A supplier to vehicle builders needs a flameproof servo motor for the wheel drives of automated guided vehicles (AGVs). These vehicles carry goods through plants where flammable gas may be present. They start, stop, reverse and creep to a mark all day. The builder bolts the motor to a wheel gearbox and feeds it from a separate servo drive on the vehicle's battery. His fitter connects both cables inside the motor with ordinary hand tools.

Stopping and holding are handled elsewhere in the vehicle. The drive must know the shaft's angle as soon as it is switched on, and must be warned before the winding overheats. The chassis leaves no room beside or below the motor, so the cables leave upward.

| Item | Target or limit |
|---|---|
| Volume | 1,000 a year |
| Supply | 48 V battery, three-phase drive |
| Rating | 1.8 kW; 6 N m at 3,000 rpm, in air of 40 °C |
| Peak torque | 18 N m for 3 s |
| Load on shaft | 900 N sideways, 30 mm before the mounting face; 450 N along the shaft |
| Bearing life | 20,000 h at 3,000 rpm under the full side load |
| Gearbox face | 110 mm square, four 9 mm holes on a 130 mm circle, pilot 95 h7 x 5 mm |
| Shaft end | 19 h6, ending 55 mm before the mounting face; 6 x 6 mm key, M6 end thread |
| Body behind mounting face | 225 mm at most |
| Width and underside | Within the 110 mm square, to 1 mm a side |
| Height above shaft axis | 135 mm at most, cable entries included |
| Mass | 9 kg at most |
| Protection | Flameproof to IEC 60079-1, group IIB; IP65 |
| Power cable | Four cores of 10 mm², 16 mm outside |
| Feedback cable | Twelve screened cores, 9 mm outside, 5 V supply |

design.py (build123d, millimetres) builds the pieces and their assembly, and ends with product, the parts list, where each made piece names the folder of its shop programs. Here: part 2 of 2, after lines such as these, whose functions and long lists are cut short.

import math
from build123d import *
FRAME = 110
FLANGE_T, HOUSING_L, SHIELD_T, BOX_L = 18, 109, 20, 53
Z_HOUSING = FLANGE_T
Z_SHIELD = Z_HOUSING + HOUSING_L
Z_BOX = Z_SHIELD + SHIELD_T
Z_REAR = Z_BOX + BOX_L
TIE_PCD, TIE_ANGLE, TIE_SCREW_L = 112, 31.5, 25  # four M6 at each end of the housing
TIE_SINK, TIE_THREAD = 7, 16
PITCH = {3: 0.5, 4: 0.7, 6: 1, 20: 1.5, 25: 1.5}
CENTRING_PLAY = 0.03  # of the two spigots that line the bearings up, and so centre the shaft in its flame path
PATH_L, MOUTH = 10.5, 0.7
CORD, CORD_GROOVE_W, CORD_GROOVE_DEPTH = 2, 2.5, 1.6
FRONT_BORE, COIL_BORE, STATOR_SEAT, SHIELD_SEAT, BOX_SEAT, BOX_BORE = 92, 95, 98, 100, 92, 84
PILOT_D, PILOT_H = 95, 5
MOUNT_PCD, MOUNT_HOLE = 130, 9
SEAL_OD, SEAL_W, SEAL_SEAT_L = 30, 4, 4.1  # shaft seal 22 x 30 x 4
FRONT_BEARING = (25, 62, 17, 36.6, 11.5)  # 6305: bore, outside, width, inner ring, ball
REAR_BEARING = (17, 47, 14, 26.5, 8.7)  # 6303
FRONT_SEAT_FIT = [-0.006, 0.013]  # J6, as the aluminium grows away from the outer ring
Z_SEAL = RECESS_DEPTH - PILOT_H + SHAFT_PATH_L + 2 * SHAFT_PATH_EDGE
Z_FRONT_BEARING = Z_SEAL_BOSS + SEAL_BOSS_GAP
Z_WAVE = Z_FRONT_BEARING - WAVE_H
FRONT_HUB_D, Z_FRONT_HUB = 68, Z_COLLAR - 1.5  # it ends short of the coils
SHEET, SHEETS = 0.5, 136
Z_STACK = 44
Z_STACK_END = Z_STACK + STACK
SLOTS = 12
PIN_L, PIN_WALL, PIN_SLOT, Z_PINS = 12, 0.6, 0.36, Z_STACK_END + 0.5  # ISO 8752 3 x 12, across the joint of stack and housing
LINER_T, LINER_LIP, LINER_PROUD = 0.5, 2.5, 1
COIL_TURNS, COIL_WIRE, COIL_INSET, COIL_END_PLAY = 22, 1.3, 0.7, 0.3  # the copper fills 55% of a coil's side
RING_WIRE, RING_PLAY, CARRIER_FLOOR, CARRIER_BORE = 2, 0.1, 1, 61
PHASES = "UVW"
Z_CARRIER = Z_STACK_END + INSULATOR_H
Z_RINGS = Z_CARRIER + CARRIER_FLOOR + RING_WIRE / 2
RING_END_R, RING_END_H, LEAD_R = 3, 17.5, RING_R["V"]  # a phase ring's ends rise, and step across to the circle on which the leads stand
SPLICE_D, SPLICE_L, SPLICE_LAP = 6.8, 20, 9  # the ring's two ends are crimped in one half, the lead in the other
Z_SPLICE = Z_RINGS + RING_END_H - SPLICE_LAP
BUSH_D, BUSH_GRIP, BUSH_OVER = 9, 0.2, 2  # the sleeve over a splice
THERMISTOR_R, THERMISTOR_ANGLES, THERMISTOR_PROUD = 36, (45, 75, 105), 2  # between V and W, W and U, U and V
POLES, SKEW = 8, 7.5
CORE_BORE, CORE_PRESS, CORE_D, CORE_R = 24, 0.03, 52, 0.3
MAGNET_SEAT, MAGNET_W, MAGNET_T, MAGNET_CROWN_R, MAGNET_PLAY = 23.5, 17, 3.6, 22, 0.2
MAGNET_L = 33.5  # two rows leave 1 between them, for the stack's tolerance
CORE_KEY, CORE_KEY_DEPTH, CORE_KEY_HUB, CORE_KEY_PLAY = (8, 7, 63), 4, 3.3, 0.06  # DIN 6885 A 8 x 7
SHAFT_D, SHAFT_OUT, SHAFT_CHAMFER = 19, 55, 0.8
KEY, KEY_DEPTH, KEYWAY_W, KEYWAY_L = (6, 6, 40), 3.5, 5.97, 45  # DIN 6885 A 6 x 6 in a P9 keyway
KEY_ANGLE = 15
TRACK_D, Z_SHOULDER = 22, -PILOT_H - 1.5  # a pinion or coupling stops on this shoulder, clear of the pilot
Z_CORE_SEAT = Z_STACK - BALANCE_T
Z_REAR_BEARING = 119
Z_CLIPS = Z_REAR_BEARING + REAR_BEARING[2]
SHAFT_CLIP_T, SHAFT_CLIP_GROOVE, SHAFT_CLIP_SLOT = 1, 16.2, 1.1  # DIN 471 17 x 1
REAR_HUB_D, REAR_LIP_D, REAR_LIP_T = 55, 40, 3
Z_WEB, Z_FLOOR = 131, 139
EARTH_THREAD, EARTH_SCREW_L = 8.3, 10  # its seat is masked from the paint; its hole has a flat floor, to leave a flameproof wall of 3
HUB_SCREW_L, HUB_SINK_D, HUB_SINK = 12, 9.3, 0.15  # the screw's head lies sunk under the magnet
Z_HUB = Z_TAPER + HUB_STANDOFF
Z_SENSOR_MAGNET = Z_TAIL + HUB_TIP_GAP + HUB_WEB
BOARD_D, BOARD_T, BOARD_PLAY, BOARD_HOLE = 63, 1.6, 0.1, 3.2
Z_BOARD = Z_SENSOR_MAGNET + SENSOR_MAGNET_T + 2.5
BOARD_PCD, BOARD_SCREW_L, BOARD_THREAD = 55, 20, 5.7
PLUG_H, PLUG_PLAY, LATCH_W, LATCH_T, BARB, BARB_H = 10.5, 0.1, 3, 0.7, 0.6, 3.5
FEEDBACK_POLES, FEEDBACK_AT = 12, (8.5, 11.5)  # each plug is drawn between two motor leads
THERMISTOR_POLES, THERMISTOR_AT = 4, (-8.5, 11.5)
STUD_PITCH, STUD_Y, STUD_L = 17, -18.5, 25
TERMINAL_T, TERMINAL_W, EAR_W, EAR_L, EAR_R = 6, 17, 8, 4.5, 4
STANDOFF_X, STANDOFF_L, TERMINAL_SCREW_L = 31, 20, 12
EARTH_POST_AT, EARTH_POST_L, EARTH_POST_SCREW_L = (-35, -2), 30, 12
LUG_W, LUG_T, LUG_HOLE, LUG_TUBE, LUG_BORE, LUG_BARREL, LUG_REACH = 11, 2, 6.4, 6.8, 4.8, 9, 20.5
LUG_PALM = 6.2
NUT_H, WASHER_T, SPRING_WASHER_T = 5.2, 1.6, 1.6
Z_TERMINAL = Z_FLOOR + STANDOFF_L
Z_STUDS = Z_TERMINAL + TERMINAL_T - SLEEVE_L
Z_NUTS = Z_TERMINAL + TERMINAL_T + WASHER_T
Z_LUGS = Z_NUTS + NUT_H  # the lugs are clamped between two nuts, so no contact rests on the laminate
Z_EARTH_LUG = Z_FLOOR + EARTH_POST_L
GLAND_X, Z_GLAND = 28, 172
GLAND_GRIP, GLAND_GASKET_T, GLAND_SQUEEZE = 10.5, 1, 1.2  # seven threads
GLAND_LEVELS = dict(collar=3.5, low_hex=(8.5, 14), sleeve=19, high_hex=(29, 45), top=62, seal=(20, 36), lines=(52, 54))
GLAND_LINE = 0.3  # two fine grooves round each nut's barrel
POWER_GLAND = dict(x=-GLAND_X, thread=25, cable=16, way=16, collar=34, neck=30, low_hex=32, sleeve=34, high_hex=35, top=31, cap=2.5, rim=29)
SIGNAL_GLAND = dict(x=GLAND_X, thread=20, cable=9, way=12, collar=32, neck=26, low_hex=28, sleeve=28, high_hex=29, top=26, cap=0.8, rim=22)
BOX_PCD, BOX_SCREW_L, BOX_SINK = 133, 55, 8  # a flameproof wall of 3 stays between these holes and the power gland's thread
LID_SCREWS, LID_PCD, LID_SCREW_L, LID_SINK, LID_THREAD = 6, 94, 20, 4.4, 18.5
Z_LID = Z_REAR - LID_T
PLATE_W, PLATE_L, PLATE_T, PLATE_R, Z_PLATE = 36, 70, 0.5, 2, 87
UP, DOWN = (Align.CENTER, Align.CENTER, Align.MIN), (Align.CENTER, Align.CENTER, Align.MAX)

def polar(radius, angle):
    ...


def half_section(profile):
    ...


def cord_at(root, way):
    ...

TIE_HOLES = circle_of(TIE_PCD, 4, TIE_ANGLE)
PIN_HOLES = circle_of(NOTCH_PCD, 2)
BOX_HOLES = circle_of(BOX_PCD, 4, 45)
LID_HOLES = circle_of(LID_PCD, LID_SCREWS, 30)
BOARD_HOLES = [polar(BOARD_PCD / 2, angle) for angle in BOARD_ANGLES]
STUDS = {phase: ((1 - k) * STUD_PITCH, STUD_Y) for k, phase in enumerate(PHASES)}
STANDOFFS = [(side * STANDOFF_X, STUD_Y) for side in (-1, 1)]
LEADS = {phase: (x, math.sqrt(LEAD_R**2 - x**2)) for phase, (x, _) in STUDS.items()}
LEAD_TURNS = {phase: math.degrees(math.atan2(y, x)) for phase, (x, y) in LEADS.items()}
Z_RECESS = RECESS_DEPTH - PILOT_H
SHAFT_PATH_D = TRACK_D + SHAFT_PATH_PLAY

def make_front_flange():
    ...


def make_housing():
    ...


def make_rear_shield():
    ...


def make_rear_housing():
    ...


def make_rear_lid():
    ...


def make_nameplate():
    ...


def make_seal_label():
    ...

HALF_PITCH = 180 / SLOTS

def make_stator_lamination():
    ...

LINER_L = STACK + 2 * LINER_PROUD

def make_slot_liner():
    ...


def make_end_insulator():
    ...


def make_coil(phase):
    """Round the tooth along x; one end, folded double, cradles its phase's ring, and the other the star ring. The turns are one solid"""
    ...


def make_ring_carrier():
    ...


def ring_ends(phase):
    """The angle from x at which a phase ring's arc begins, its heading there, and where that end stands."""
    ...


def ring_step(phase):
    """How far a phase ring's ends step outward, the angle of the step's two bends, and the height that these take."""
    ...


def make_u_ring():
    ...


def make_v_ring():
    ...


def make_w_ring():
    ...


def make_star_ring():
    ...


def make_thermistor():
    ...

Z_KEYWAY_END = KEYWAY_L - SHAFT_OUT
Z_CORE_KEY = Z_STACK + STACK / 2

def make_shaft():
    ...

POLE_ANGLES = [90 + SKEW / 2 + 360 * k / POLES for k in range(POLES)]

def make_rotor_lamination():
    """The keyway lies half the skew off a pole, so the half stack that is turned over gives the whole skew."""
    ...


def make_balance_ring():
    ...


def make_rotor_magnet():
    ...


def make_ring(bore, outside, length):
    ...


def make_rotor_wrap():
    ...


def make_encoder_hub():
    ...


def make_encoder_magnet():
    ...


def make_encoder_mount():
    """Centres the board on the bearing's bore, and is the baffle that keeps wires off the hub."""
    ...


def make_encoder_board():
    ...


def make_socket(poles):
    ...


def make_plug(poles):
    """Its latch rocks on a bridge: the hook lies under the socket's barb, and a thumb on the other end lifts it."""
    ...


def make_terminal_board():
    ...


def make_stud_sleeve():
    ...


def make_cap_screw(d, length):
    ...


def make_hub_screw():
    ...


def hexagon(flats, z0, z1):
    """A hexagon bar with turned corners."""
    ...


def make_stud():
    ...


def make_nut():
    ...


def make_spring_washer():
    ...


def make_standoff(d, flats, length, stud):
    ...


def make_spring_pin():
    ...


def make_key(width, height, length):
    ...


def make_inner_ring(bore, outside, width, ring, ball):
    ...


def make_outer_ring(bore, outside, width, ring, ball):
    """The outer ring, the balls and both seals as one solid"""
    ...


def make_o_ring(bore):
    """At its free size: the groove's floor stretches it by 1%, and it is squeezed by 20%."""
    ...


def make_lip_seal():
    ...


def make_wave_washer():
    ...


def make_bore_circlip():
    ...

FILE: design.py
def make_shaft_circlip():
    inner, lug, back, hole, wide, gap = SHAFT_CLIP_GROOVE / 2, 3.8, 2.3, 1.7, 3.4, 3.3
    across = (gap + wide) / 2
    with BuildPart() as ring:
        with BuildSketch() as flat:
            with Locations((0, 0.2 * back)):
                Circle(inner + 0.8 * back)
            with Locations((-across, -0.6 * inner), (across, -0.6 * inner)):
                Rectangle(wide, inner + lug, align=(Align.CENTER, Align.MAX))
            Circle(inner + lug, mode=Mode.INTERSECT)
            Circle(inner, mode=Mode.SUBTRACT)
            Rectangle(gap, inner + 2 * lug, align=(Align.CENTER, Align.MAX), mode=Mode.SUBTRACT)
            fillet(flat.vertices(), 0.15 * back)
            with Locations(*[(side * across, -math.sqrt((inner + lug - hole) ** 2 - across**2)) for side in (-1, 1)]):
                Circle(hole / 2, mode=Mode.SUBTRACT)
        extrude(amount=SHAFT_CLIP_T)
    return ring.part


def make_lead_splice():
    """As crimped: its lower half has closed round the ring's two ends"""
    with BuildPart() as splice:
        Cylinder(SPLICE_D / 2, SPLICE_L, align=UP)
        chamfer(splice.edges().filter_by(GeomType.CIRCLE), 0.3)
        with GridLocations(0, RING_WIRE + RING_PLAY, 1, 2):
            Cylinder(RING_WIRE / 2, SPLICE_LAP, align=UP, mode=Mode.SUBTRACT)
        with Locations((0, 0, SPLICE_L)):
            Cylinder(LUG_BORE / 2, SPLICE_LAP, align=DOWN, mode=Mode.SUBTRACT)
    return splice.part


def make_lead_bush():
    return make_ring(SPLICE_D - BUSH_GRIP, BUSH_D, SPLICE_L + 2 * BUSH_OVER)


def make_lug():
    """A tube lug; its wire leaves along x."""
    throat = Plane((LUG_PALM, 0, LUG_T / 2), x_dir=(0, 1, 0), z_dir=(1, 0, 0))
    barrel = Plane((LUG_REACH - LUG_BARREL, 0, LUG_TUBE / 2), x_dir=(0, 1, 0), z_dir=(1, 0, 0))
    with BuildPart() as lug:
        with BuildSketch():
            Circle(LUG_W / 2)
            Rectangle(LUG_PALM, LUG_W, align=(Align.MIN, Align.CENTER))
            Circle(LUG_HOLE / 2, mode=Mode.SUBTRACT)
        extrude(amount=LUG_T)
        with BuildSketch(throat):
            RectangleRounded(LUG_W, LUG_T, 0.2 * LUG_T)
        with BuildSketch(barrel):
            RectangleRounded(LUG_TUBE, LUG_TUBE, LUG_TUBE / 2 - 0.02)
        loft()
        with BuildSketch(barrel):
            Circle(LUG_TUBE / 2)
            Circle(LUG_BORE / 2, mode=Mode.SUBTRACT)
        extrude(amount=LUG_BARREL)
    return lug.part


def make_gland_body(gland):
    (low, high), (seat, end) = GLAND_LEVELS["low_hex"], GLAND_LEVELS["seal"]
    thread, collar, neck, bore, pocket = gland["thread"], gland["collar"], gland["neck"], gland["cable"] + 0.5, gland["cable"] + 6
    with BuildPart() as body:
        revolve(half_section([(0, -GLAND_GRIP), (thread, -GLAND_GRIP, 1), (thread, GLAND_GASKET_T), (collar, GLAND_GASKET_T, 0.4), (collar, GLAND_LEVELS["collar"], 0.8),
                              (neck, GLAND_LEVELS["collar"]), (neck, high - 1), (neck - 1, high - 1), (neck - 1, end - 2), (0, end - 2)]), Axis.Z)
        add(hexagon(gland["low_hex"], low, high))
        revolve(half_section([(0, -GLAND_GRIP), (gland["way"] + 2, -GLAND_GRIP), (bore, 0), (bore, seat), (pocket, seat), (pocket, end), (0, end)]), Axis.Z, mode=Mode.SUBTRACT)
    return body.part


def make_gland_seal(gland):
    """At its free length; the nut squeezes it onto the cable."""
    seat, end = GLAND_LEVELS["seal"]
    with BuildPart() as seal:
        with Locations((0, 0, seat)):
            add(make_ring(gland["cable"], gland["cable"] + 6, end - seat + GLAND_SQUEEZE))
    return seal.part


def make_gland_nut(gland):
    (low, high), foot, top, end = GLAND_LEVELS["high_hex"], GLAND_LEVELS["sleeve"], GLAND_LEVELS["top"], GLAND_LEVELS["seal"][1]
    sleeve, mouth, thread, bore = gland["sleeve"], gland["top"] - 6, gland["neck"] - 1, gland["cable"] + 1
    with BuildPart() as nut:
        revolve(half_section([(0, foot), (sleeve, foot, 0.6), (sleeve, low + 3), (gland["top"], low + 3), (gland["top"], top, 0.8), (0, top)]), Axis.Z)
        add(hexagon(gland["high_hex"], low, high))
        revolve(half_section([(0, foot), (thread, foot), (thread, end), (bore, end), (bore, high), (mouth, high), (mouth, top), (0, top)]), Axis.Z, mode=Mode.SUBTRACT)
        with Locations(*[(0, 0, z) for z in GLAND_LEVELS["lines"]]):
            Torus(gland["top"] / 2, GLAND_LINE, mode=Mode.SUBTRACT)
    return nut.part


def make_gland_cap(gland):
    top, mouth, rim = GLAND_LEVELS["top"], gland["top"] - 6, gland["rim"]
    with BuildPart() as cap:
        revolve(half_section([(gland["cable"], top - 10), (mouth, top - 10), (mouth, top), (rim, top), (rim, top + gland["cap"], gland["cap"] / 3),
                              (mouth - 3, top + gland["cap"]), (mouth - 3, top - 4), (gland["cable"], top - 4)]), Axis.Z)
    return cap.part


def make_gland_gasket(gland):
    return make_ring(gland["thread"], gland["collar"], GLAND_GASKET_T)


# ---------------------------------------------------------------- places

MOTOR = Plane((0, 0, FRAME / 2), x_dir=(-1, 0, 0), z_dir=(0, 1, 0)).location
ROTOR = MOTOR * Rot(Z=KEY_ANGLE)
FORWARD = Rot(Y=180)


def at(z, xy=(0, 0), turn=0):
    return MOTOR * Pos(*xy, z) * Rot(Z=turn)


def on_rotor(z):
    return ROTOR * Pos(Z=z)


def on_top(z, x=0, lift=0):
    return MOTOR * Pos(x, FRAME / 2 + lift, z) * Rot(X=-90)


def in_keyway(z, floor):
    return ROTOR * Plane((0, floor, z), x_dir=(0, 0, 1), z_dir=(0, 1, 0)).location


def world(x, y, z):
    return [round(v, 3) for v in (MOTOR * Pos(x, y, z)).position]


# The four cores lie round the power gland's axis. The phases' lugs point along their barriers, the earth's at the place where its core turns up into the gland.
CORE_WIRE, CORE_SPREAD = 5, 2.6
CORE_WAYS = {name: (-GLAND_X + dx * CORE_SPREAD, Z_GLAND + dz * CORE_SPREAD) for name, dx, dz in (("U", 1, 1), ("V", -1, 1), ("W", 1, -1), ("earth", -1, -1))}
CORE_RUNS = {"U": (14, 26), "V": (15, 23), "W": (8, 20), "earth": (3, 30)}  # each core's first corner from its lug, and the y of its last
CORE_ARCHES = {"U": [(-4, 20, Z_LID - 4)]}  # over V
SIGNAL_RISE, SIGNAL_TURN_Y = 16, 28
LUG_SEATS = {**{phase: (stud, Z_LUGS + LUG_T) for phase, stud in STUDS.items()}, "earth": (EARTH_POST_AT, Z_EARTH_LUG)}
LUG_TURNS = {**dict.fromkeys(PHASES, 90), "earth": math.degrees(math.atan2(CORE_RUNS["earth"][1] - EARTH_POST_AT[1], CORE_WAYS["earth"][0] - EARTH_POST_AT[0]))}
Z_PLUGS = Z_BOARD + BOARD_T + PLUG_H
Z_THERMISTORS, Z_THERMISTOR_WIRES = Z_STACK_END + THERMISTOR_PROUD, Z_CARRIER - 2


def on_splice(phase, lift=0):
    return at(Z_SPLICE + lift, turn=LEAD_TURNS[phase]) * Pos(ring_ends(phase)[2].X + ring_step(phase)[0])


def cable(d, finish, *corners):
    """A cable on the frame along straight runs, bent at each corner to a little over three diameters."""
    points = [Vector(world(*corner)) for corner in corners]
    ways = [(b - a).normalized() for a, b in zip(points, points[1:])]
    through = [(points[0], ways[0])]
    for point, before, after in zip(points[1:], ways, ways[1:]):
        reach = 3.2 * d * math.tan(math.radians(before.get_angle(after)) / 2)
        through += [(point - before * reach, before), (point + after * reach, after)]
    through.append((points[-1], ways[-1]))
    return {"d": d, "finish": finish, "through": [["frame", list(point), list(way)] for point, way in through]}


def motor_lead(phase, finish):
    (x, y), level = STUDS[phase], Z_LUGS + LUG_T - LUG_TUBE / 2
    return cable(CORE_WIRE, finish, (*LEADS[phase], Z_SPLICE + SPLICE_L), (*LEADS[phase], level), (x, y + LUG_REACH, level))


def supply_core(name, finish):
    ((x, y), z), (way_x, way_z), (run, turn_y) = LUG_SEATS[name], CORE_WAYS[name], CORE_RUNS[name]
    behind = [(x + dx, y + dy, z + LUG_TUBE / 2) for dx, dy in (polar(LUG_REACH + more, LUG_TURNS[name]) for more in (0, run))]
    return cable(CORE_WIRE, finish, *behind, *CORE_ARCHES.get(name, []), (way_x, turn_y, way_z), (way_x, FRAME / 2 + GLAND_LEVELS["sleeve"], way_z))


def thermistor_link(first, second):
    """From one bead over the coil's end to the next."""
    start, end = polar(THERMISTOR_R + 1, first), polar(THERMISTOR_R - 1, second)
    return cable(1, "white plastic", (*start, Z_THERMISTORS), (*start, Z_THERMISTOR_WIRES), (*end, Z_THERMISTOR_WIRES), (*end, Z_THERMISTORS))


def thermistor_lead():
    """From the last bead round the carrier's bore, through the window between two leads, to its plug."""
    bead, inside, window = (polar(r, THERMISTOR_ANGLES[-1]) for r in (THERMISTOR_R + 1, (REAR_HUB_D + CARRIER_BORE) / 4, LEAD_R - 2))
    return cable(1, "white plastic", (*bead, Z_THERMISTORS), (*bead, Z_THERMISTOR_WIRES), (*inside, Z_THERMISTOR_WIRES), (*inside, Z_RINGS + 2),
                 (*window, Z_WEB - 1), (*window, Z_PLUGS + 4), (*THERMISTOR_AT, Z_PLUGS + 4), (*THERMISTOR_AT, Z_PLUGS))


def jacket(gland):
    return cable(gland["cable"], "black rubber", *[(gland["x"], FRAME / 2 + h, Z_GLAND) for h in (GLAND_LEVELS["sleeve"], GLAND_LEVELS["top"] - 2)])


if __name__ == "__main__":
    stator_lamination, rotor_lamination = make_stator_lamination(), make_rotor_lamination()
    liner, insulator, magnet, balance_ring = make_slot_liner(), make_end_insulator(), make_rotor_magnet(), make_balance_ring()
    coils = {phase: make_coil(phase) for phase in PHASES}
    tie_screw, box_screw, lid_screw = make_cap_screw(6, TIE_SCREW_L), make_cap_screw(6, BOX_SCREW_L), make_cap_screw(4, LID_SCREW_L)
    board_screw, terminal_screw = make_cap_screw(3, BOARD_SCREW_L), make_cap_screw(4, TERMINAL_SCREW_L)
    stud, nut, washer, spring_washer = make_stud(), make_nut(), make_ring(6.4, 12, WASHER_T), make_spring_washer()
    lug, splice, bush, standoff = make_lug(), make_lead_splice(), make_lead_bush(), make_standoff(4, 7, STANDOFF_L, 8)
    spigot_o_ring, pin, sleeve, thermistor = make_o_ring(FRONT_BORE), make_spring_pin(), make_stud_sleeve(), make_thermistor()
    power, signal = on_top(Z_GLAND, POWER_GLAND["x"]), on_top(Z_GLAND, SIGNAL_GLAND["x"])
    z_earth, z_parts, z_washers = Z_SHIELD + SHIELD_T / 2, Z_BOARD + BOARD_T, Z_LUGS + 2 * LUG_T
    half = SHEETS // 2

    assembly = Compound(children=[
        at(Z_HOUSING) * make_housing(),  # Housing-1
        at(0) * make_front_flange(),  # Front flange-1
        at(Z_SHIELD) * make_rear_shield(),  # Rear shield-1
        at(Z_BOX) * make_rear_housing(),  # Rear housing-1
        at(Z_LID) * make_rear_lid(),  # Rear lid-1
        *[at(TIE_SINK, hole) * FORWARD * tie_screw for hole in TIE_HOLES],  # Flange screw
        *[at(Z_BOX - TIE_SINK, hole) * tie_screw for hole in TIE_HOLES],  # Shield screw
        *[at(Z_REAR - BOX_SINK, hole) * box_screw for hole in BOX_HOLES],  # Rear housing screw
        *[at(Z_REAR - LID_SINK, hole) * lid_screw for hole in LID_HOLES],  # Lid screw
        *[at(cord_at(root, 1)) * spigot_o_ring for root in (Z_HOUSING, Z_BOX)],  # Spigot O-ring
        at(cord_at(Z_SHIELD, -1)) * make_o_ring(SHIELD_SEAT),  # Shield O-ring-1
        at(cord_at(Z_LID, -1)) * make_o_ring(BOX_BORE),  # Lid O-ring-1
        on_top(Z_PLATE) * make_nameplate(),  # Nameplate-1
        on_top(Z_HOUSING) * make_seal_label(),  # Seal label-1
        *[at(Z_STACK + k * SHEET) * stator_lamination for k in range(SHEETS)],  # Stator lamination
        *[at(Z_PINS, hole) * pin for hole in PIN_HOLES],  # Stator pin
        *[at(Z_STACK - LINER_PROUD, turn=(2 * k + 1) * HALF_PITCH) * liner for k in range(SLOTS)],  # Slot liner
        at(Z_STACK) * FORWARD * insulator,  # End insulator-1
        at(Z_STACK_END) * insulator,  # End insulator-2
        *[at(Z_STACK, turn=2 * k * HALF_PITCH) * coils["U"] for k in range(0, SLOTS, 3)],  # U coil
        *[at(Z_STACK, turn=2 * k * HALF_PITCH) * coils["V"] for k in range(1, SLOTS, 3)],  # V coil
        *[at(Z_STACK, turn=2 * k * HALF_PITCH) * coils["W"] for k in range(2, SLOTS, 3)],  # W coil
        *[at(Z_THERMISTORS, polar(THERMISTOR_R, angle), angle) * thermistor for angle in THERMISTOR_ANGLES],  # Thermistor
        at(Z_CARRIER) * make_ring_carrier(),  # Ring carrier-1
        at(Z_RINGS, turn=LEAD_TURNS["U"]) * make_u_ring(),  # U ring-1
        at(Z_RINGS, turn=LEAD_TURNS["V"]) * make_v_ring(),  # V ring-1
        at(Z_RINGS, turn=LEAD_TURNS["W"]) * make_w_ring(),  # W ring-1
        at(Z_RINGS) * make_star_ring(),  # Star ring-1
        *[on_splice(phase) * splice for phase in PHASES],  # Lead splice
        *[on_splice(phase, -BUSH_OVER) * bush for phase in PHASES],  # Lead bush
        on_rotor(0) * make_shaft(),  # Shaft-1
        in_keyway(Z_KEYWAY_END - KEY[2] / 2, SHAFT_D / 2 - KEY_DEPTH) * make_key(*KEY),  # Output key-1
        in_keyway(Z_CORE_KEY, CORE_BORE / 2 - CORE_KEY_DEPTH) * make_key(*CORE_KEY),  # Core key-1
        *[on_rotor(Z_STACK + k * SHEET) * rotor_lamination for k in range(half)],  # Rotor lamination
        *[on_rotor(Z_STACK + (k + 1) * SHEET) * FORWARD * rotor_lamination for k in range(half, SHEETS)],  # Rotor lamination
        *[on_rotor(z) * balance_ring for z in (Z_CORE_SEAT, Z_STACK_END)],  # Balance ring
        *[row * Rot(Z=angle) * Pos(MAGNET_SEAT) * magnet for row in (on_rotor(Z_STACK), on_rotor(Z_STACK_END) * FORWARD) for angle in POLE_ANGLES],  # Rotor magnet
        on_rotor(Z_CORE_SEAT) * make_rotor_wrap(),  # Rotor wrap-1
        at(Z_SEAL + SEAL_W) * FORWARD * make_lip_seal(),  # Lip seal-1
        at(Z_WAVE) * make_wave_washer(),  # Wave washer-1
        on_rotor(Z_FRONT_BEARING) * make_inner_ring(*FRONT_BEARING),  # Front bearing inner ring-1
        at(Z_FRONT_BEARING) * make_outer_ring(*FRONT_BEARING),  # Front bearing outer ring-1
        on_rotor(Z_REAR_BEARING) * make_inner_ring(*REAR_BEARING),  # Rear bearing inner ring-1
        at(Z_REAR_BEARING) * make_outer_ring(*REAR_BEARING),  # Rear bearing outer ring-1
        on_rotor(Z_CLIPS) * make_shaft_circlip(),  # Shaft circlip-1
        at(Z_CLIPS) * make_bore_circlip(),  # Bore circlip-1
        on_rotor(Z_HUB) * make_encoder_hub(),  # Encoder hub-1
        on_rotor(Z_SENSOR_MAGNET - HUB_SINK) * make_hub_screw(),  # Hub screw-1
        on_rotor(Z_SENSOR_MAGNET) * make_encoder_magnet(),  # Encoder magnet-1
        at(Z_FLOOR) * make_encoder_mount(),  # Encoder mount-1
        at(Z_BOARD) * make_encoder_board(),  # Encoder board-1
        *[at(z_parts, hole) * board_screw for hole in BOARD_HOLES],  # Encoder screw
        at(z_parts, FEEDBACK_AT, 90) * make_socket(FEEDBACK_POLES),  # Feedback socket-1
        at(z_parts, FEEDBACK_AT, 90) * make_plug(FEEDBACK_POLES),  # Feedback plug-1
        at(z_parts, THERMISTOR_AT, 90) * make_socket(THERMISTOR_POLES),  # Thermistor socket-1
        at(z_parts, THERMISTOR_AT, 90) * make_plug(THERMISTOR_POLES),  # Thermistor plug-1
        *[at(Z_FLOOR, place, 30) * standoff for place in STANDOFFS],  # Standoff
        at(Z_TERMINAL, (0, STUD_Y)) * make_terminal_board(),  # Terminal board-1
        *[at(Z_TERMINAL + TERMINAL_T, place) * terminal_screw for place in STANDOFFS],  # Terminal board screw
        *[at(Z_STUDS, place) * FORWARD * stud for place in STUDS.values()],  # Terminal stud
        *[at(Z_STUDS, place) * sleeve for place in STUDS.values()],  # Stud sleeve
        *[at(z, place) * nut for z in (Z_NUTS, z_washers + WASHER_T + SPRING_WASHER_T) for place in STUDS.values()],  # Terminal nut
        *[at(Z_LUGS + LUG_T, place, LUG_TURNS[phase]) * Rot(X=180) * lug for phase, place in STUDS.items()],  # Motor lug
        *[at(z, place, LUG_TURNS[name]) * lug for name, (place, z) in LUG_SEATS.items()],  # Supply lug
        *[at(z, place) * washer for z in (Z_NUTS - WASHER_T, z_washers) for place in STUDS.values()],  # Washer
        on_top(z_earth) * washer,  # Washer-7
        *[at(z_washers + WASHER_T, place) * spring_washer for place in STUDS.values()],  # Spring washer
        on_top(z_earth, lift=WASHER_T) * spring_washer,  # Spring washer-4
        at(Z_EARTH_LUG + LUG_T, EARTH_POST_AT) * spring_washer,  # Spring washer-5
        at(Z_FLOOR, EARTH_POST_AT) * make_standoff(6, 10, EARTH_POST_L, 10),  # Earth post-1
        at(Z_EARTH_LUG + LUG_T + SPRING_WASHER_T, EARTH_POST_AT) * make_cap_screw(6, EARTH_POST_SCREW_L),  # Inner earth screw-1
        on_top(z_earth, lift=WASHER_T + SPRING_WASHER_T) * make_cap_screw(6, EARTH_SCREW_L),  # Outer earth screw-1
        power * make_gland_gasket(POWER_GLAND),  # Power gland gasket-1
        power * make_gland_body(POWER_GLAND),  # Power gland body-1
        power * make_gland_seal(POWER_GLAND),  # Power gland seal-1
        power * Rot(Z=30) * make_gland_nut(POWER_GLAND),  # Power gland nut-1
        power * make_gland_cap(POWER_GLAND),  # Power gland cap-1
        signal * make_gland_gasket(SIGNAL_GLAND),  # Signal gland gasket-1
        signal * make_gland_body(SIGNAL_GLAND),  # Signal gland body-1
        signal * make_gland_seal(SIGNAL_GLAND),  # Signal gland seal-1
        signal * Rot(Z=30) * make_gland_nut(SIGNAL_GLAND),  # Signal gland nut-1
        signal * make_gland_cap(SIGNAL_GLAND),  # Signal gland cap-1
    ])

    def copies(name, last, first=1):
        return [f"{name}-{k}" for k in range(first, last + 1)]

    def put(names, way, travel):
        return {"put": [names] if isinstance(names, str) else names, "from": way, "travel": travel}

    def stacked(names):
        return [{"put": names[:1]}, *[put(name, REAR, 2) for name in names[1:]]]

    def thread(male, d, z0, z1):
        return {"male": male, "d": d, "pitch": PITCH[d], "from": [0, 0, z0], "to": [0, 0, z1]}

    def fit(d, z, size):
        return {"at": [0, 0, z], "d": round(d, 2), "size": size}

    def bearing_pieces(end, size, grams):
        unit = {"bought": f"deep groove ball bearing {size}, FKM seals, grease for 150 C", "material": "bearing steel 100Cr6", "finish": "bright steel"}
        return {f"{end} bearing {ring} ring": {**unit, "grams": mass} for ring, mass in zip(("inner", "outer"), grams)}

    def gland_pieces(name, gland, grams):
        unit = f"flameproof cable gland M{gland['thread']} x 1.5, Ex d, IP66, cable {gland['cable']} mm, silicone seals for 130 C"
        brass, rubber = {"bought": unit, "material": "brass", "finish": "nickel"}, {"bought": unit, "material": "silicone", "finish": "black rubber"}
        return {f"{name} gland body": {**brass, "grams": grams[0], "threads": [thread(True, gland["thread"], GLAND_GASKET_T, -GLAND_GRIP)]},
                f"{name} gland nut": {**brass, "grams": grams[1]}, f"{name} gland seal": {**rubber, "grams": 3},
                f"{name} gland cap": {**rubber, "grams": 3}, f"{name} gland gasket": {**rubber, "grams": 0.5}}

    FRONT, REAR, ABOVE = [0, -1, 0], [0, 1, 0], [0, 0, 1]
    KEY_WAY = [*polar(1, 90 - KEY_ANGLE)[:1], 0, polar(1, 90 - KEY_ANGLE)[1]]
    BLACK = "black paint"
    stator_sheets, rotor_sheets, magnets = copies("Stator lamination", SHEETS), copies("Rotor lamination", SHEETS), copies("Rotor magnet", 2 * POLES)
    coil_names = [f"{PHASES[k % 3]} coil-{k // 3 + 1}" for k in range(SLOTS)]
    liners, bus_rings = copies("Slot liner", SLOTS), ["U ring-1", "V ring-1", "W ring-1", "Star ring-1"]
    magnet_ways = [[-x, 0, y] for x, y in (polar(1, KEY_ANGLE + angle) for angle in [*POLE_ANGLES, *[180 - a for a in POLE_ANGLES]])]
    front_bearing, rear_bearing = ([f"{end} bearing {ring} ring-1" for ring in ("inner", "outer")] for end in ("Front", "Rear"))
    power_gland, signal_gland = ([f"{name} gland {part}-1" for part in ("body", "gasket", "seal", "nut", "cap")] for name in ("Power", "Signal"))
    LOCKED = [("Flange screw", 4, "Housing-1"), ("Shield screw", 4, "Housing-1"), ("Rear housing screw", 4, "Rear shield-1"), ("Lid screw", LID_SCREWS, "Rear housing-1"),
              ("Hub screw", 1, "Shaft-1"), ("Encoder screw", 3, "Rear shield-1"), ("Standoff", 2, "Rear shield-1")]
    thermistors, splices, bushes = (copies(name, len(PHASES)) for name in ("Thermistor", "Lead splice", "Lead bush"))

    product = {
        "name": "Flameproof AGV servo motor, 110 frame, 48 V, 1.8 kW",
        "yearly": 1000,
        "pieces": {
            "Housing": {"folder": "housing", "material": "aluminium 6063-T6", "finish": BLACK},
            "Front flange": {"folder": "front_flange", "material": "aluminium 6061-T6", "finish": "bright aluminium"},
            "Rear shield": {"folder": "rear_shield", "material": "aluminium 6061-T6", "finish": BLACK},
            "Rear housing": {"folder": "rear_housing", "material": "aluminium 6063-T6", "finish": BLACK},
            "Rear lid": {"folder": "rear_lid", "material": "aluminium 6061-T6", "finish": BLACK},
            "Nameplate": {"folder": "nameplate", "material": "stainless steel 304", "finish": BLACK},
            "Stator lamination": {"folder": "stator_lamination", "material": "electrical steel M400-50A", "finish": "steel"},
            "Slot liner": {"folder": "slot_liner", "material": "PPSU", "finish": "white plastic"},
            "End insulator": {"folder": "end_insulator", "material": "PPS-GF40", "finish": "#e6dcc0 plastic"},
            "Ring carrier": {"folder": "ring_carrier", "material": "PPS-GF40", "finish": "#e6dcc0 plastic"},
            **{f"{name} ring": {"folder": f"{name.lower()}_ring", "material": "copper", "finish": "copper"} for name in ("U", "V", "W", "Star")},
            "Shaft": {"folder": "shaft", "material": "alloy steel 42CrMo4", "finish": "bright steel"},  # oiled; in use its end runs inside the gearbox
            "Rotor lamination": {"folder": "rotor_lamination", "material": "electrical steel M400-50A", "finish": "steel"},
            "Balance ring": {"folder": "balance_ring", "material": "aluminium 7075-T6", "finish": "aluminium"},
            "Encoder hub": {"folder": "encoder_hub", "material": "brass C360", "finish": "brass"},
            "Encoder mount": {"folder": "encoder_mount", "material": "aluminium 6061-T6", "finish": "aluminium"},
            "Encoder board": {"folder": "encoder_board", "material": "FR4", "finish": "green plastic"},
            "Terminal board": {"folder": "terminal_board", "material": "phenolic laminate", "finish": "brown plastic"},
            "Stud sleeve": {"folder": "stud_sleeve", "material": "brass C360", "finish": "brass"},
            **{f"{phase} coil": {"bought": f"enamelled copper wire {COIL_WIRE} mm, class 180, {COIL_TURNS} turns", "material": "copper", "finish": "copper", "grams": 45} for phase in PHASES},
            "Thermistor": {"bought": "PTC winding thermistor 150 C, DIN 44082, one bead of a triplet", "material": "PET", "finish": "white plastic", "grams": 0.3},  # a polyester sleeve
            "Rotor magnet": {"bought": f"neodymium magnet N38SH, loaf {MAGNET_W} x {MAGNET_T} x {MAGNET_L}", "material": "neodymium magnet", "finish": "nickel", "grams": 13},
            "Rotor wrap": {"bought": "glass banding tape with epoxy resin, 0.3 mm", "material": "glass fibre tape", "finish": "#d8cf9a plastic", "grams": 7},
            "Seal label": {"bought": "self-adhesive oval label 32 x 24", "material": "PET", "finish": "white plastic", "grams": 0.1},
            **bearing_pieces("Front", "6305-2RS C3, 25 x 62 x 17", (60, 170)),
            **bearing_pieces("Rear", "6303-2RS C3, 17 x 47 x 14", (30, 85)),
            "Lip seal": {"bought": "rotary shaft seal 22 x 30 x 4, type A, FKM", "material": "rubber FKM", "finish": "black rubber", "grams": 3},
            "Wave washer": {"bought": "wave spring washer for a bearing bore of 62, 61.6 x 52.3 x 0.7, 120 N", "material": "spring steel", "finish": "bright steel", "grams": 4.6, "flexible": True},
            "Shaft circlip": {"bought": "shaft circlip DIN 471 17 x 1, groove 16.2 x 1.1", "material": "spring steel", "finish": "blackened spring steel", "grams": 0.8, "flexible": True},
            "Bore circlip": {"bought": "bore circlip DIN 472 47 x 1.75, groove 49.5 x 1.85", "material": "spring steel", "finish": "blackened spring steel", "grams": 6.5, "flexible": True},
            "Stator pin": {"bought": "slotted spring pin ISO 8752 3 x 12, heavy duty, 6.32 kN", "material": "spring steel", "finish": "oiled spring steel", "grams": 0.4, "flexible": True},
            "Output key": {"bought": "parallel key DIN6885 A 6 x 6 x 40, steel C45", "material": "steel C45", "finish": "bright steel", "grams": 11},
            "Core key": {"bought": "parallel key DIN6885 A 8 x 7 x 63, steel C45", "material": "steel C45", "finish": "bright steel", "grams": 27},
            **{f"{name} O-ring": {"bought": f"ORING {bore - 2 * CORD}x{CORD}", "material": "rubber FKM"}
               for name, bore in (("Spigot", FRONT_BORE), ("Shield", SHIELD_SEAT), ("Lid", BOX_BORE))},
            # The stainless screws are of class A2-70.
            "Flange screw": {"bought": f"ISO4762 M6x{TIE_SCREW_L}", "finish": "stainless steel"},
            "Shield screw": {"bought": f"ISO4762 M6x{TIE_SCREW_L}", "finish": "stainless steel"},
            "Rear housing screw": {"bought": f"ISO4762 M6x{BOX_SCREW_L}", "finish": "stainless steel"},
            "Lid screw": {"bought": f"ISO4762 M4x{LID_SCREW_L}", "finish": "stainless steel"},
            "Hub screw": {"bought": f"ISO10642 M4x{HUB_SCREW_L}", "finish": "stainless steel"},
            "Encoder screw": {"bought": f"ISO4762 M3x{BOARD_SCREW_L}", "finish": "stainless steel"},
            "Terminal board screw": {"bought": f"ISO4762 M4x{TERMINAL_SCREW_L}"},
            "Inner earth screw": {"bought": f"ISO4762 M6x{EARTH_POST_SCREW_L}"},
            "Outer earth screw": {"bought": f"ISO4762 M6x{EARTH_SCREW_L}", "finish": "stainless steel"},
            "Terminal stud": {"bought": f"ISO4017 M6x{STUD_L}", "finish": "brass"},
            "Terminal nut": {"bought": "ISO4032 M6", "finish": "brass"},
            "Washer": {"bought": "ISO7089 M6"},
            "Spring washer": {"bought": "spring lock washer M6, DIN 127 B, 6.1 x 11.8 x 1.6", "material": "zinc steel", "finish": "zinc steel", "grams": 0.9},

            "Standoff": {"bought": "male-female hexagon standoff M4 x 20 + 8, 7 across flats, brass", "material": "brass", "finish": "brass", "grams": 7.2,
                         "threads": [thread(True, 4, -1.05, -8), thread(False, 4, STANDOFF_L, STANDOFF_L - 8)]},
            "Earth post": {"bought": "male-female hexagon standoff M6 x 30 + 10, 10 across flats, brass", "material": "brass", "finish": "brass", "grams": 21.7,
                           "threads": [thread(True, 6, -1.5, -10), thread(False, 6, EARTH_POST_L, EARTH_POST_L - 12)]},
            **{f"{name} lug": {"bought": "bare ring terminal 10 mm2, M6", "material": "copper, tinned", "finish": "tin", "grams": 3.6} for name in ("Supply", "Motor")},
            "Lead splice": {"bought": "bare crimp butt splice 6 to 10 mm2, 6.8 x 20", "material": "copper, tinned", "finish": "tin", "grams": 3.3},
            "Lead bush": {"bought": "silicone insulating sleeve 9 x 6.6 x 24, 180 C", "material": "silicone", "finish": "black rubber", "grams": 0.8},
            "Encoder magnet": {"bought": "solid disc magnet 10 x 3, magnetised across, samarium cobalt", "material": "magnet", "finish": "nickel", "grams": 2},
            "Feedback socket": {"bought": "Minitek 2 mm shrouded board socket, 2 x 6 poles, 125 C", "material": "PA6-GF30", "finish": "black plastic", "grams": 0.7},
            "Feedback plug": {"bought": "Minitek 2 mm crimp plug with latch, 2 x 6 poles, 125 C", "material": "PBT-GF30", "finish": "black plastic", "grams": 0.8},
            "Thermistor socket": {"bought": "Minitek 2 mm shrouded board socket, 2 x 2 poles, 125 C", "material": "PA6-GF30", "finish": "black plastic", "grams": 0.3},
            "Thermistor plug": {"bought": "Minitek 2 mm crimp plug with latch, 2 x 2 poles, 125 C", "material": "PBT-GF30", "finish": "black plastic", "grams": 0.3},
            **gland_pieces("Power", POWER_GLAND, (130, 135)),
            **gland_pieces("Signal", SIGNAL_GLAND, (130, 105)),
        },
        "bodies": {
            "frame": ["Housing-1"],
            "rotor": ["Shaft-1", "Output key-1", "Core key-1", *rotor_sheets, *copies("Balance ring", 2), *magnets, "Rotor wrap-1",
                      front_bearing[0], rear_bearing[0], "Shaft circlip-1", "Encoder hub-1", "Hub screw-1", "Encoder magnet-1"],
        },
        "joins": [
            # Both stacks are bonded by the sheet's baking varnish. The stator is shrunk in, and pinned, as the hot housing nearly lets go of it.
            # The rotor's stack is pressed on over its key. Every sheet is tight; each eighth is listed
            *[[a, b, "glue"] for sheets in (stator_sheets, rotor_sheets) for a, b in zip(sheets, sheets[1:])],
            *[[sheet, "Housing-1", "press"] for sheet in stator_sheets[4::8]],
            *[[sheet, "Shaft-1", "press"] for sheet in rotor_sheets[4::8]],
            # The impregnating varnish bonds liners, insulators, coils, thermistors and carrier wherever they touch; one neighbour of each is listed
            ["End insulator-1", stator_sheets[0], "glue"], ["End insulator-2", stator_sheets[-1], "glue"],
            *[[name, liner_name, "glue"] for name, liner_name in zip(coil_names, liners)],
            *[[name, "End insulator-2", "glue"] for name in coil_names],
            *[[name, coil_name, "glue"] for name, coil_name in zip(thermistors, coil_names[1:])], ["Ring carrier-1", "End insulator-2", "glue"],
            *[[name, ring, "solder"] for name in coil_names for ring in (f"{name[0]} ring-1", "Star ring-1")],
            *[[name, ring, "crimp"] for name, ring in zip(splices, bus_rings)], *[[name, over, "press"] for name, over in zip(bushes, splices)],
            # A magnet is bonded to the edges of the 67 sheets under it, and at its end to a balance ring; only the end is listed
            *[[name, f"Balance ring-{k // POLES + 1}", "glue"] for k, name in enumerate(magnets)],
            *[[ring, "Shaft-1", "press"] for ring in copies("Balance ring", 2)],
            ["Balance ring-1", rotor_sheets[0], "glue"], ["Balance ring-2", rotor_sheets[-1], "glue"],
            *[["Rotor wrap-1", name, "glue"] for name in (*copies("Balance ring", 2), *magnets)],
            ["Output key-1", "Shaft-1", "press"], [front_bearing[0], "Shaft-1", "press"], [rear_bearing[0], "Shaft-1", "press"],
            ["Lip seal-1", "Front flange-1", "press"], ["Encoder magnet-1", "Encoder hub-1", "glue"],
            *[[name, "Terminal board-1", "glue"] for name in copies("Stud sleeve", 3)],
            *[join for name in ("Feedback", "Thermistor") for join in ([f"{name} socket-1", "Encoder board-1", "solder"], [f"{name} plug-1", f"{name} socket-1", "snap"])],
            ["Nameplate-1", "Housing-1", "glue"], ["Seal label-1", "Housing-1", "glue"], ["Seal label-1", "Front flange-1", "glue"],
            # Thread-locking compound; terminals and earth screws have spring washers instead.
            *[[name, into, "glue"] for screw, count, into in LOCKED for name in copies(screw, count)],
            *[[f"Terminal board screw-{k}", f"Standoff-{k}", "glue"] for k in (1, 2)],
        ],
        # These fits keep the flame path's gap within its limit, but leave the shaft only 0.02 clear of it, hot and under the side load.
        # The pilot's h7 and the shaft end's h6 are for the gearbox.
        "tolerances": {
            "Front flange": {"features": [fit(FRONT_BEARING[1], Z_FRONT_HUB - 2, FRONT_SEAT_FIT), fit(SHAFT_PATH_D, Z_SEAL - 2, "H7"),
                                          fit(FRONT_BORE - CENTRING_PLAY, FLANGE_T + PATH_L / 2, "h6"), fit(PILOT_D, -PILOT_H / 2, "h7")]},
            "Housing": {"features": [fit(FRONT_BORE, PATH_L / 2, "H7"), fit(SHIELD_SEAT, HOUSING_L - PATH_L / 2, "H7")]},
            "Rear shield": {"features": [fit(SHIELD_SEAT - CENTRING_PLAY, -PATH_L / 2, "h6")]},
            "Shaft": {"features": [fit(TRACK_D, Z_RECESS, "h6"), fit(SHAFT_D, -SHAFT_OUT / 2, "h6")]},
        },
        "joints": [{"name": "shaft", "type": "hinge", "on": "frame", "moves": "rotor", "at": world(0, 0, Z_FRONT_BEARING), "axis": FRONT}],
        # Hot, a tooth carries 0.71 mWb. With 22 turns and four coils in parallel, 6 N m takes 45 A and 15.5 V a phase at 3000 rpm, of the 19.6 V that 48 V gives.
        # 18 N m takes 160 A, up to 2700 rpm. The losses are 180 W, 106 of them in the copper; they leave through the ribs and the flange.
        # The rated torque holds, as usual for servo motors, on an aluminium plate 400 x 400 x 20 in air of 40 C: case 105 C, winding 130 C. In free air it is 4 N m.
        # All twelve coils and sixteen magnets drive; one of each is named
        "drives": [{"joint": "shaft", "by": ["U coil-1", "Rotor magnet-1"], "rated": 6, "peak": 18, "speed": 18000, "brake": False}],
        # At 3000 rpm the bearings last 23,000 h under the greatest side load, as long under the greatest thrust, and 9,000 h under both at once.
        "tools": [{"on": "Shaft-1", "at": world(0, 0, Z_KEYWAY_END - KEY[2] / 2), "payload_kg": 90}],  # the shaft's rated side load of 900 N
        # Power: a 48 V battery and its fuse feed the vehicle's servo drive, which gives U, V and W: 45 A rated, 160 A for 3 s.
        #   Four thin-walled cores of 10 mm2 come through the M25 gland to the three M6 studs and the earth post.
        #   Three flexible leads of 10 mm2 run on to the phase rings' raised ends, where each is crimped in a sleeved splice; each coil lies between its phase ring and the star ring.
        # Signals: the drive gives 5 V, 0.15 A. Twelve screened cores come through the M20 gland to J1 of the encoder board:
        #   5 V, ground, the pairs A, B, Z and absolute angle, and the pair of the three thermistors in series, which the board passes on from J2.
        # Stop: the vehicle's stop button and the thermistors both act on the drive, which takes the torque off. There is no brake or fan.
        # The glands run as hot as the case, so both cables are rated for 150 C.
        # The cores are crimped in their lugs and plugs; the twelve signal cores and the thermistors' two are drawn as one strand each
        "cables": [
            *[motor_lead(phase, f"{colour} rubber") for phase, colour in zip(PHASES, ("red", "yellow", "blue"))],
            *[supply_core(name, f"{colour} rubber") for name, colour in zip(LUG_SEATS, ("red", "yellow", "blue", "green"))],
            cable(3.5, "grey rubber", (*FEEDBACK_AT, Z_PLUGS), (*FEEDBACK_AT, Z_PLUGS + SIGNAL_RISE), (GLAND_X, SIGNAL_TURN_Y, Z_GLAND),
                  (GLAND_X, FRAME / 2 + GLAND_LEVELS["sleeve"], Z_GLAND)),
            *[thermistor_link(*pair) for pair in zip(THERMISTOR_ANGLES, THERMISTOR_ANGLES[1:])], thermistor_lead(),
            jacket(POWER_GLAND), jacket(SIGNAL_GLAND),
        ],
        "order": [
            {"put": ["Housing-1"]},
            {"group": "stator", "steps": [
                *stacked(stator_sheets), put(liners, REAR, LINER_L + 5), put("End insulator-1", FRONT, 10), put("End insulator-2", REAR, 10),
                {"put": coil_names, "in_place": "wound"}, put(thermistors, REAR, 25), put("Ring carrier-1", REAR, 10),
                put(["V ring-1", "Star ring-1"], REAR, 10), put(["U ring-1", "W ring-1"], REAR, 25),
                # The leads are crimped on here, on the bench, and already carry their lugs.
                put(splices, REAR, 15), put(bushes, REAR, 30)]},
            put("@stator", REAR, 100), put(copies("Stator pin", 2), REAR, 30),
            {"group": "shield", "steps": [{"put": ["Rear shield-1"]}, put(rear_bearing, REAR, 45), put("Bore circlip-1", REAR, 35),
                                          put("Shield O-ring-1", FRONT, 10), put("Spigot O-ring-2", REAR, 10)]},
            put("@shield", REAR, 45), put(copies("Shield screw", 4), REAR, 40),
            {"group": "rotor", "steps": [
                {"put": ["Shaft-1"]}, put("Balance ring-1", REAR, 105), put("Core key-1", KEY_WAY, 10),
                {"group": "core", "steps": stacked(rotor_sheets)}, put("@core", REAR, 105), put("Balance ring-2", REAR, 35),
                *[put(name, way, 10) for name, way in zip(magnets, magnet_ways)], {"put": ["Rotor wrap-1"], "in_place": "wound"}, put(front_bearing, FRONT, 100),
                {"group": "flange", "steps": [{"put": ["Front flange-1"]}, put("Lip seal-1", REAR, 30), put("Wave washer-1", REAR, 25), put("Spigot O-ring-1", REAR, 20)]},
                put("@flange", FRONT, 100)]},
            # Both ends are held against the magnets' pull: the output end in the press's ram, the tail by a mandrel of 17 that slides in the rear bearing.
            # A tube backs that bearing's inner ring while the seat is pressed in.
            put("@rotor", FRONT, 135), put(copies("Flange screw", 4), FRONT, 35), put("Shaft circlip-1", REAR, 35),
            put("Encoder hub-1", REAR, 30), put("Hub screw-1", REAR, 30), put("Encoder magnet-1", REAR, 20), put("Encoder mount-1", REAR, 30),
            {"group": "encoder", "steps": [{"put": ["Encoder board-1"]}, put(["Feedback socket-1", "Thermistor socket-1"], REAR, 10)]},
            put("@encoder", REAR, 20), put(copies("Encoder screw", 3), REAR, 30), put("Thermistor plug-1", REAR, 15),
            put([*copies("Standoff", 2), "Earth post-1"], REAR, 35),
            # The motor lugs go on their studs while the leads stand straight and the board is loose; it then folds down with them onto its standoffs.
            {"group": "terminals", "steps": [{"put": ["Terminal board-1"]}, put(copies("Stud sleeve", 3), REAR, 25), put(copies("Terminal stud", 3), FRONT, 30),
                                             put(copies("Washer", 3), REAR, 25), put(copies("Terminal nut", 3), REAR, 25), put(copies("Motor lug", 3), REAR, 25)]},
            put("@terminals", REAR, 20), put(copies("Terminal board screw", 2), REAR, 30),
            put("Rear housing-1", REAR, 45), put(copies("Rear housing screw", 4), REAR, 65),
            put(power_gland, ABOVE, 15), put(signal_gland, ABOVE, 15),
            put("Feedback plug-1", REAR, 50), put(copies("Supply lug", 4), REAR, 35), put(copies("Washer", 6, 4), REAR, 30), put([*copies("Spring washer", 3), "Spring washer-5"], REAR, 30),
            put([*copies("Terminal nut", 6, 4), "Inner earth screw-1"], REAR, 40),
            {"group": "lid", "steps": [{"put": ["Rear lid-1"]}, put("Lid O-ring-1", FRONT, 10)]},
            put("@lid", REAR, 25), put(copies("Lid screw", LID_SCREWS), REAR, 30),
            put("Washer-7", ABOVE, 10), put("Spring washer-4", ABOVE, 10), put("Outer earth screw-1", ABOVE, 15),
            put(["Nameplate-1", "Seal label-1"], ABOVE, 10), put("Output key-1", KEY_WAY, 10),
        ],
        "show": [{"move": {"shaft": 720}, "seconds": 2}, {"move": {"shaft": 900}, "seconds": 1}, {"move": {"shaft": 90}, "seconds": 2}, {"move": {"shaft": 0}, "seconds": 1}],
        "stands": False,
        "mounted": ["Front flange-1"],
        "part_of": "AGV wheel drive",
        "spec": {
            "size": [FRAME, Z_REAR + SHAFT_OUT, None],
            "grams": 7900,
            "volts": 48, "watts": 1800, "ip": 65,
            "mates": [["Front flange-1", f"PCD {MOUNT_PCD}"], ["Shaft-1", "M6"]],
            "loads": [{"on": "Shaft-1", "newtons": 900, "way": [0, 0, -1], "at": world(0, 0, Z_KEYWAY_END - KEY[2] / 2)},
                      {"on": "Shaft-1", "newtons": 450, "way": REAR, "at": world(0, 0, -SHAFT_OUT)},
                      {"joint": "shaft", "newton_metres": 18}],
        },
    }
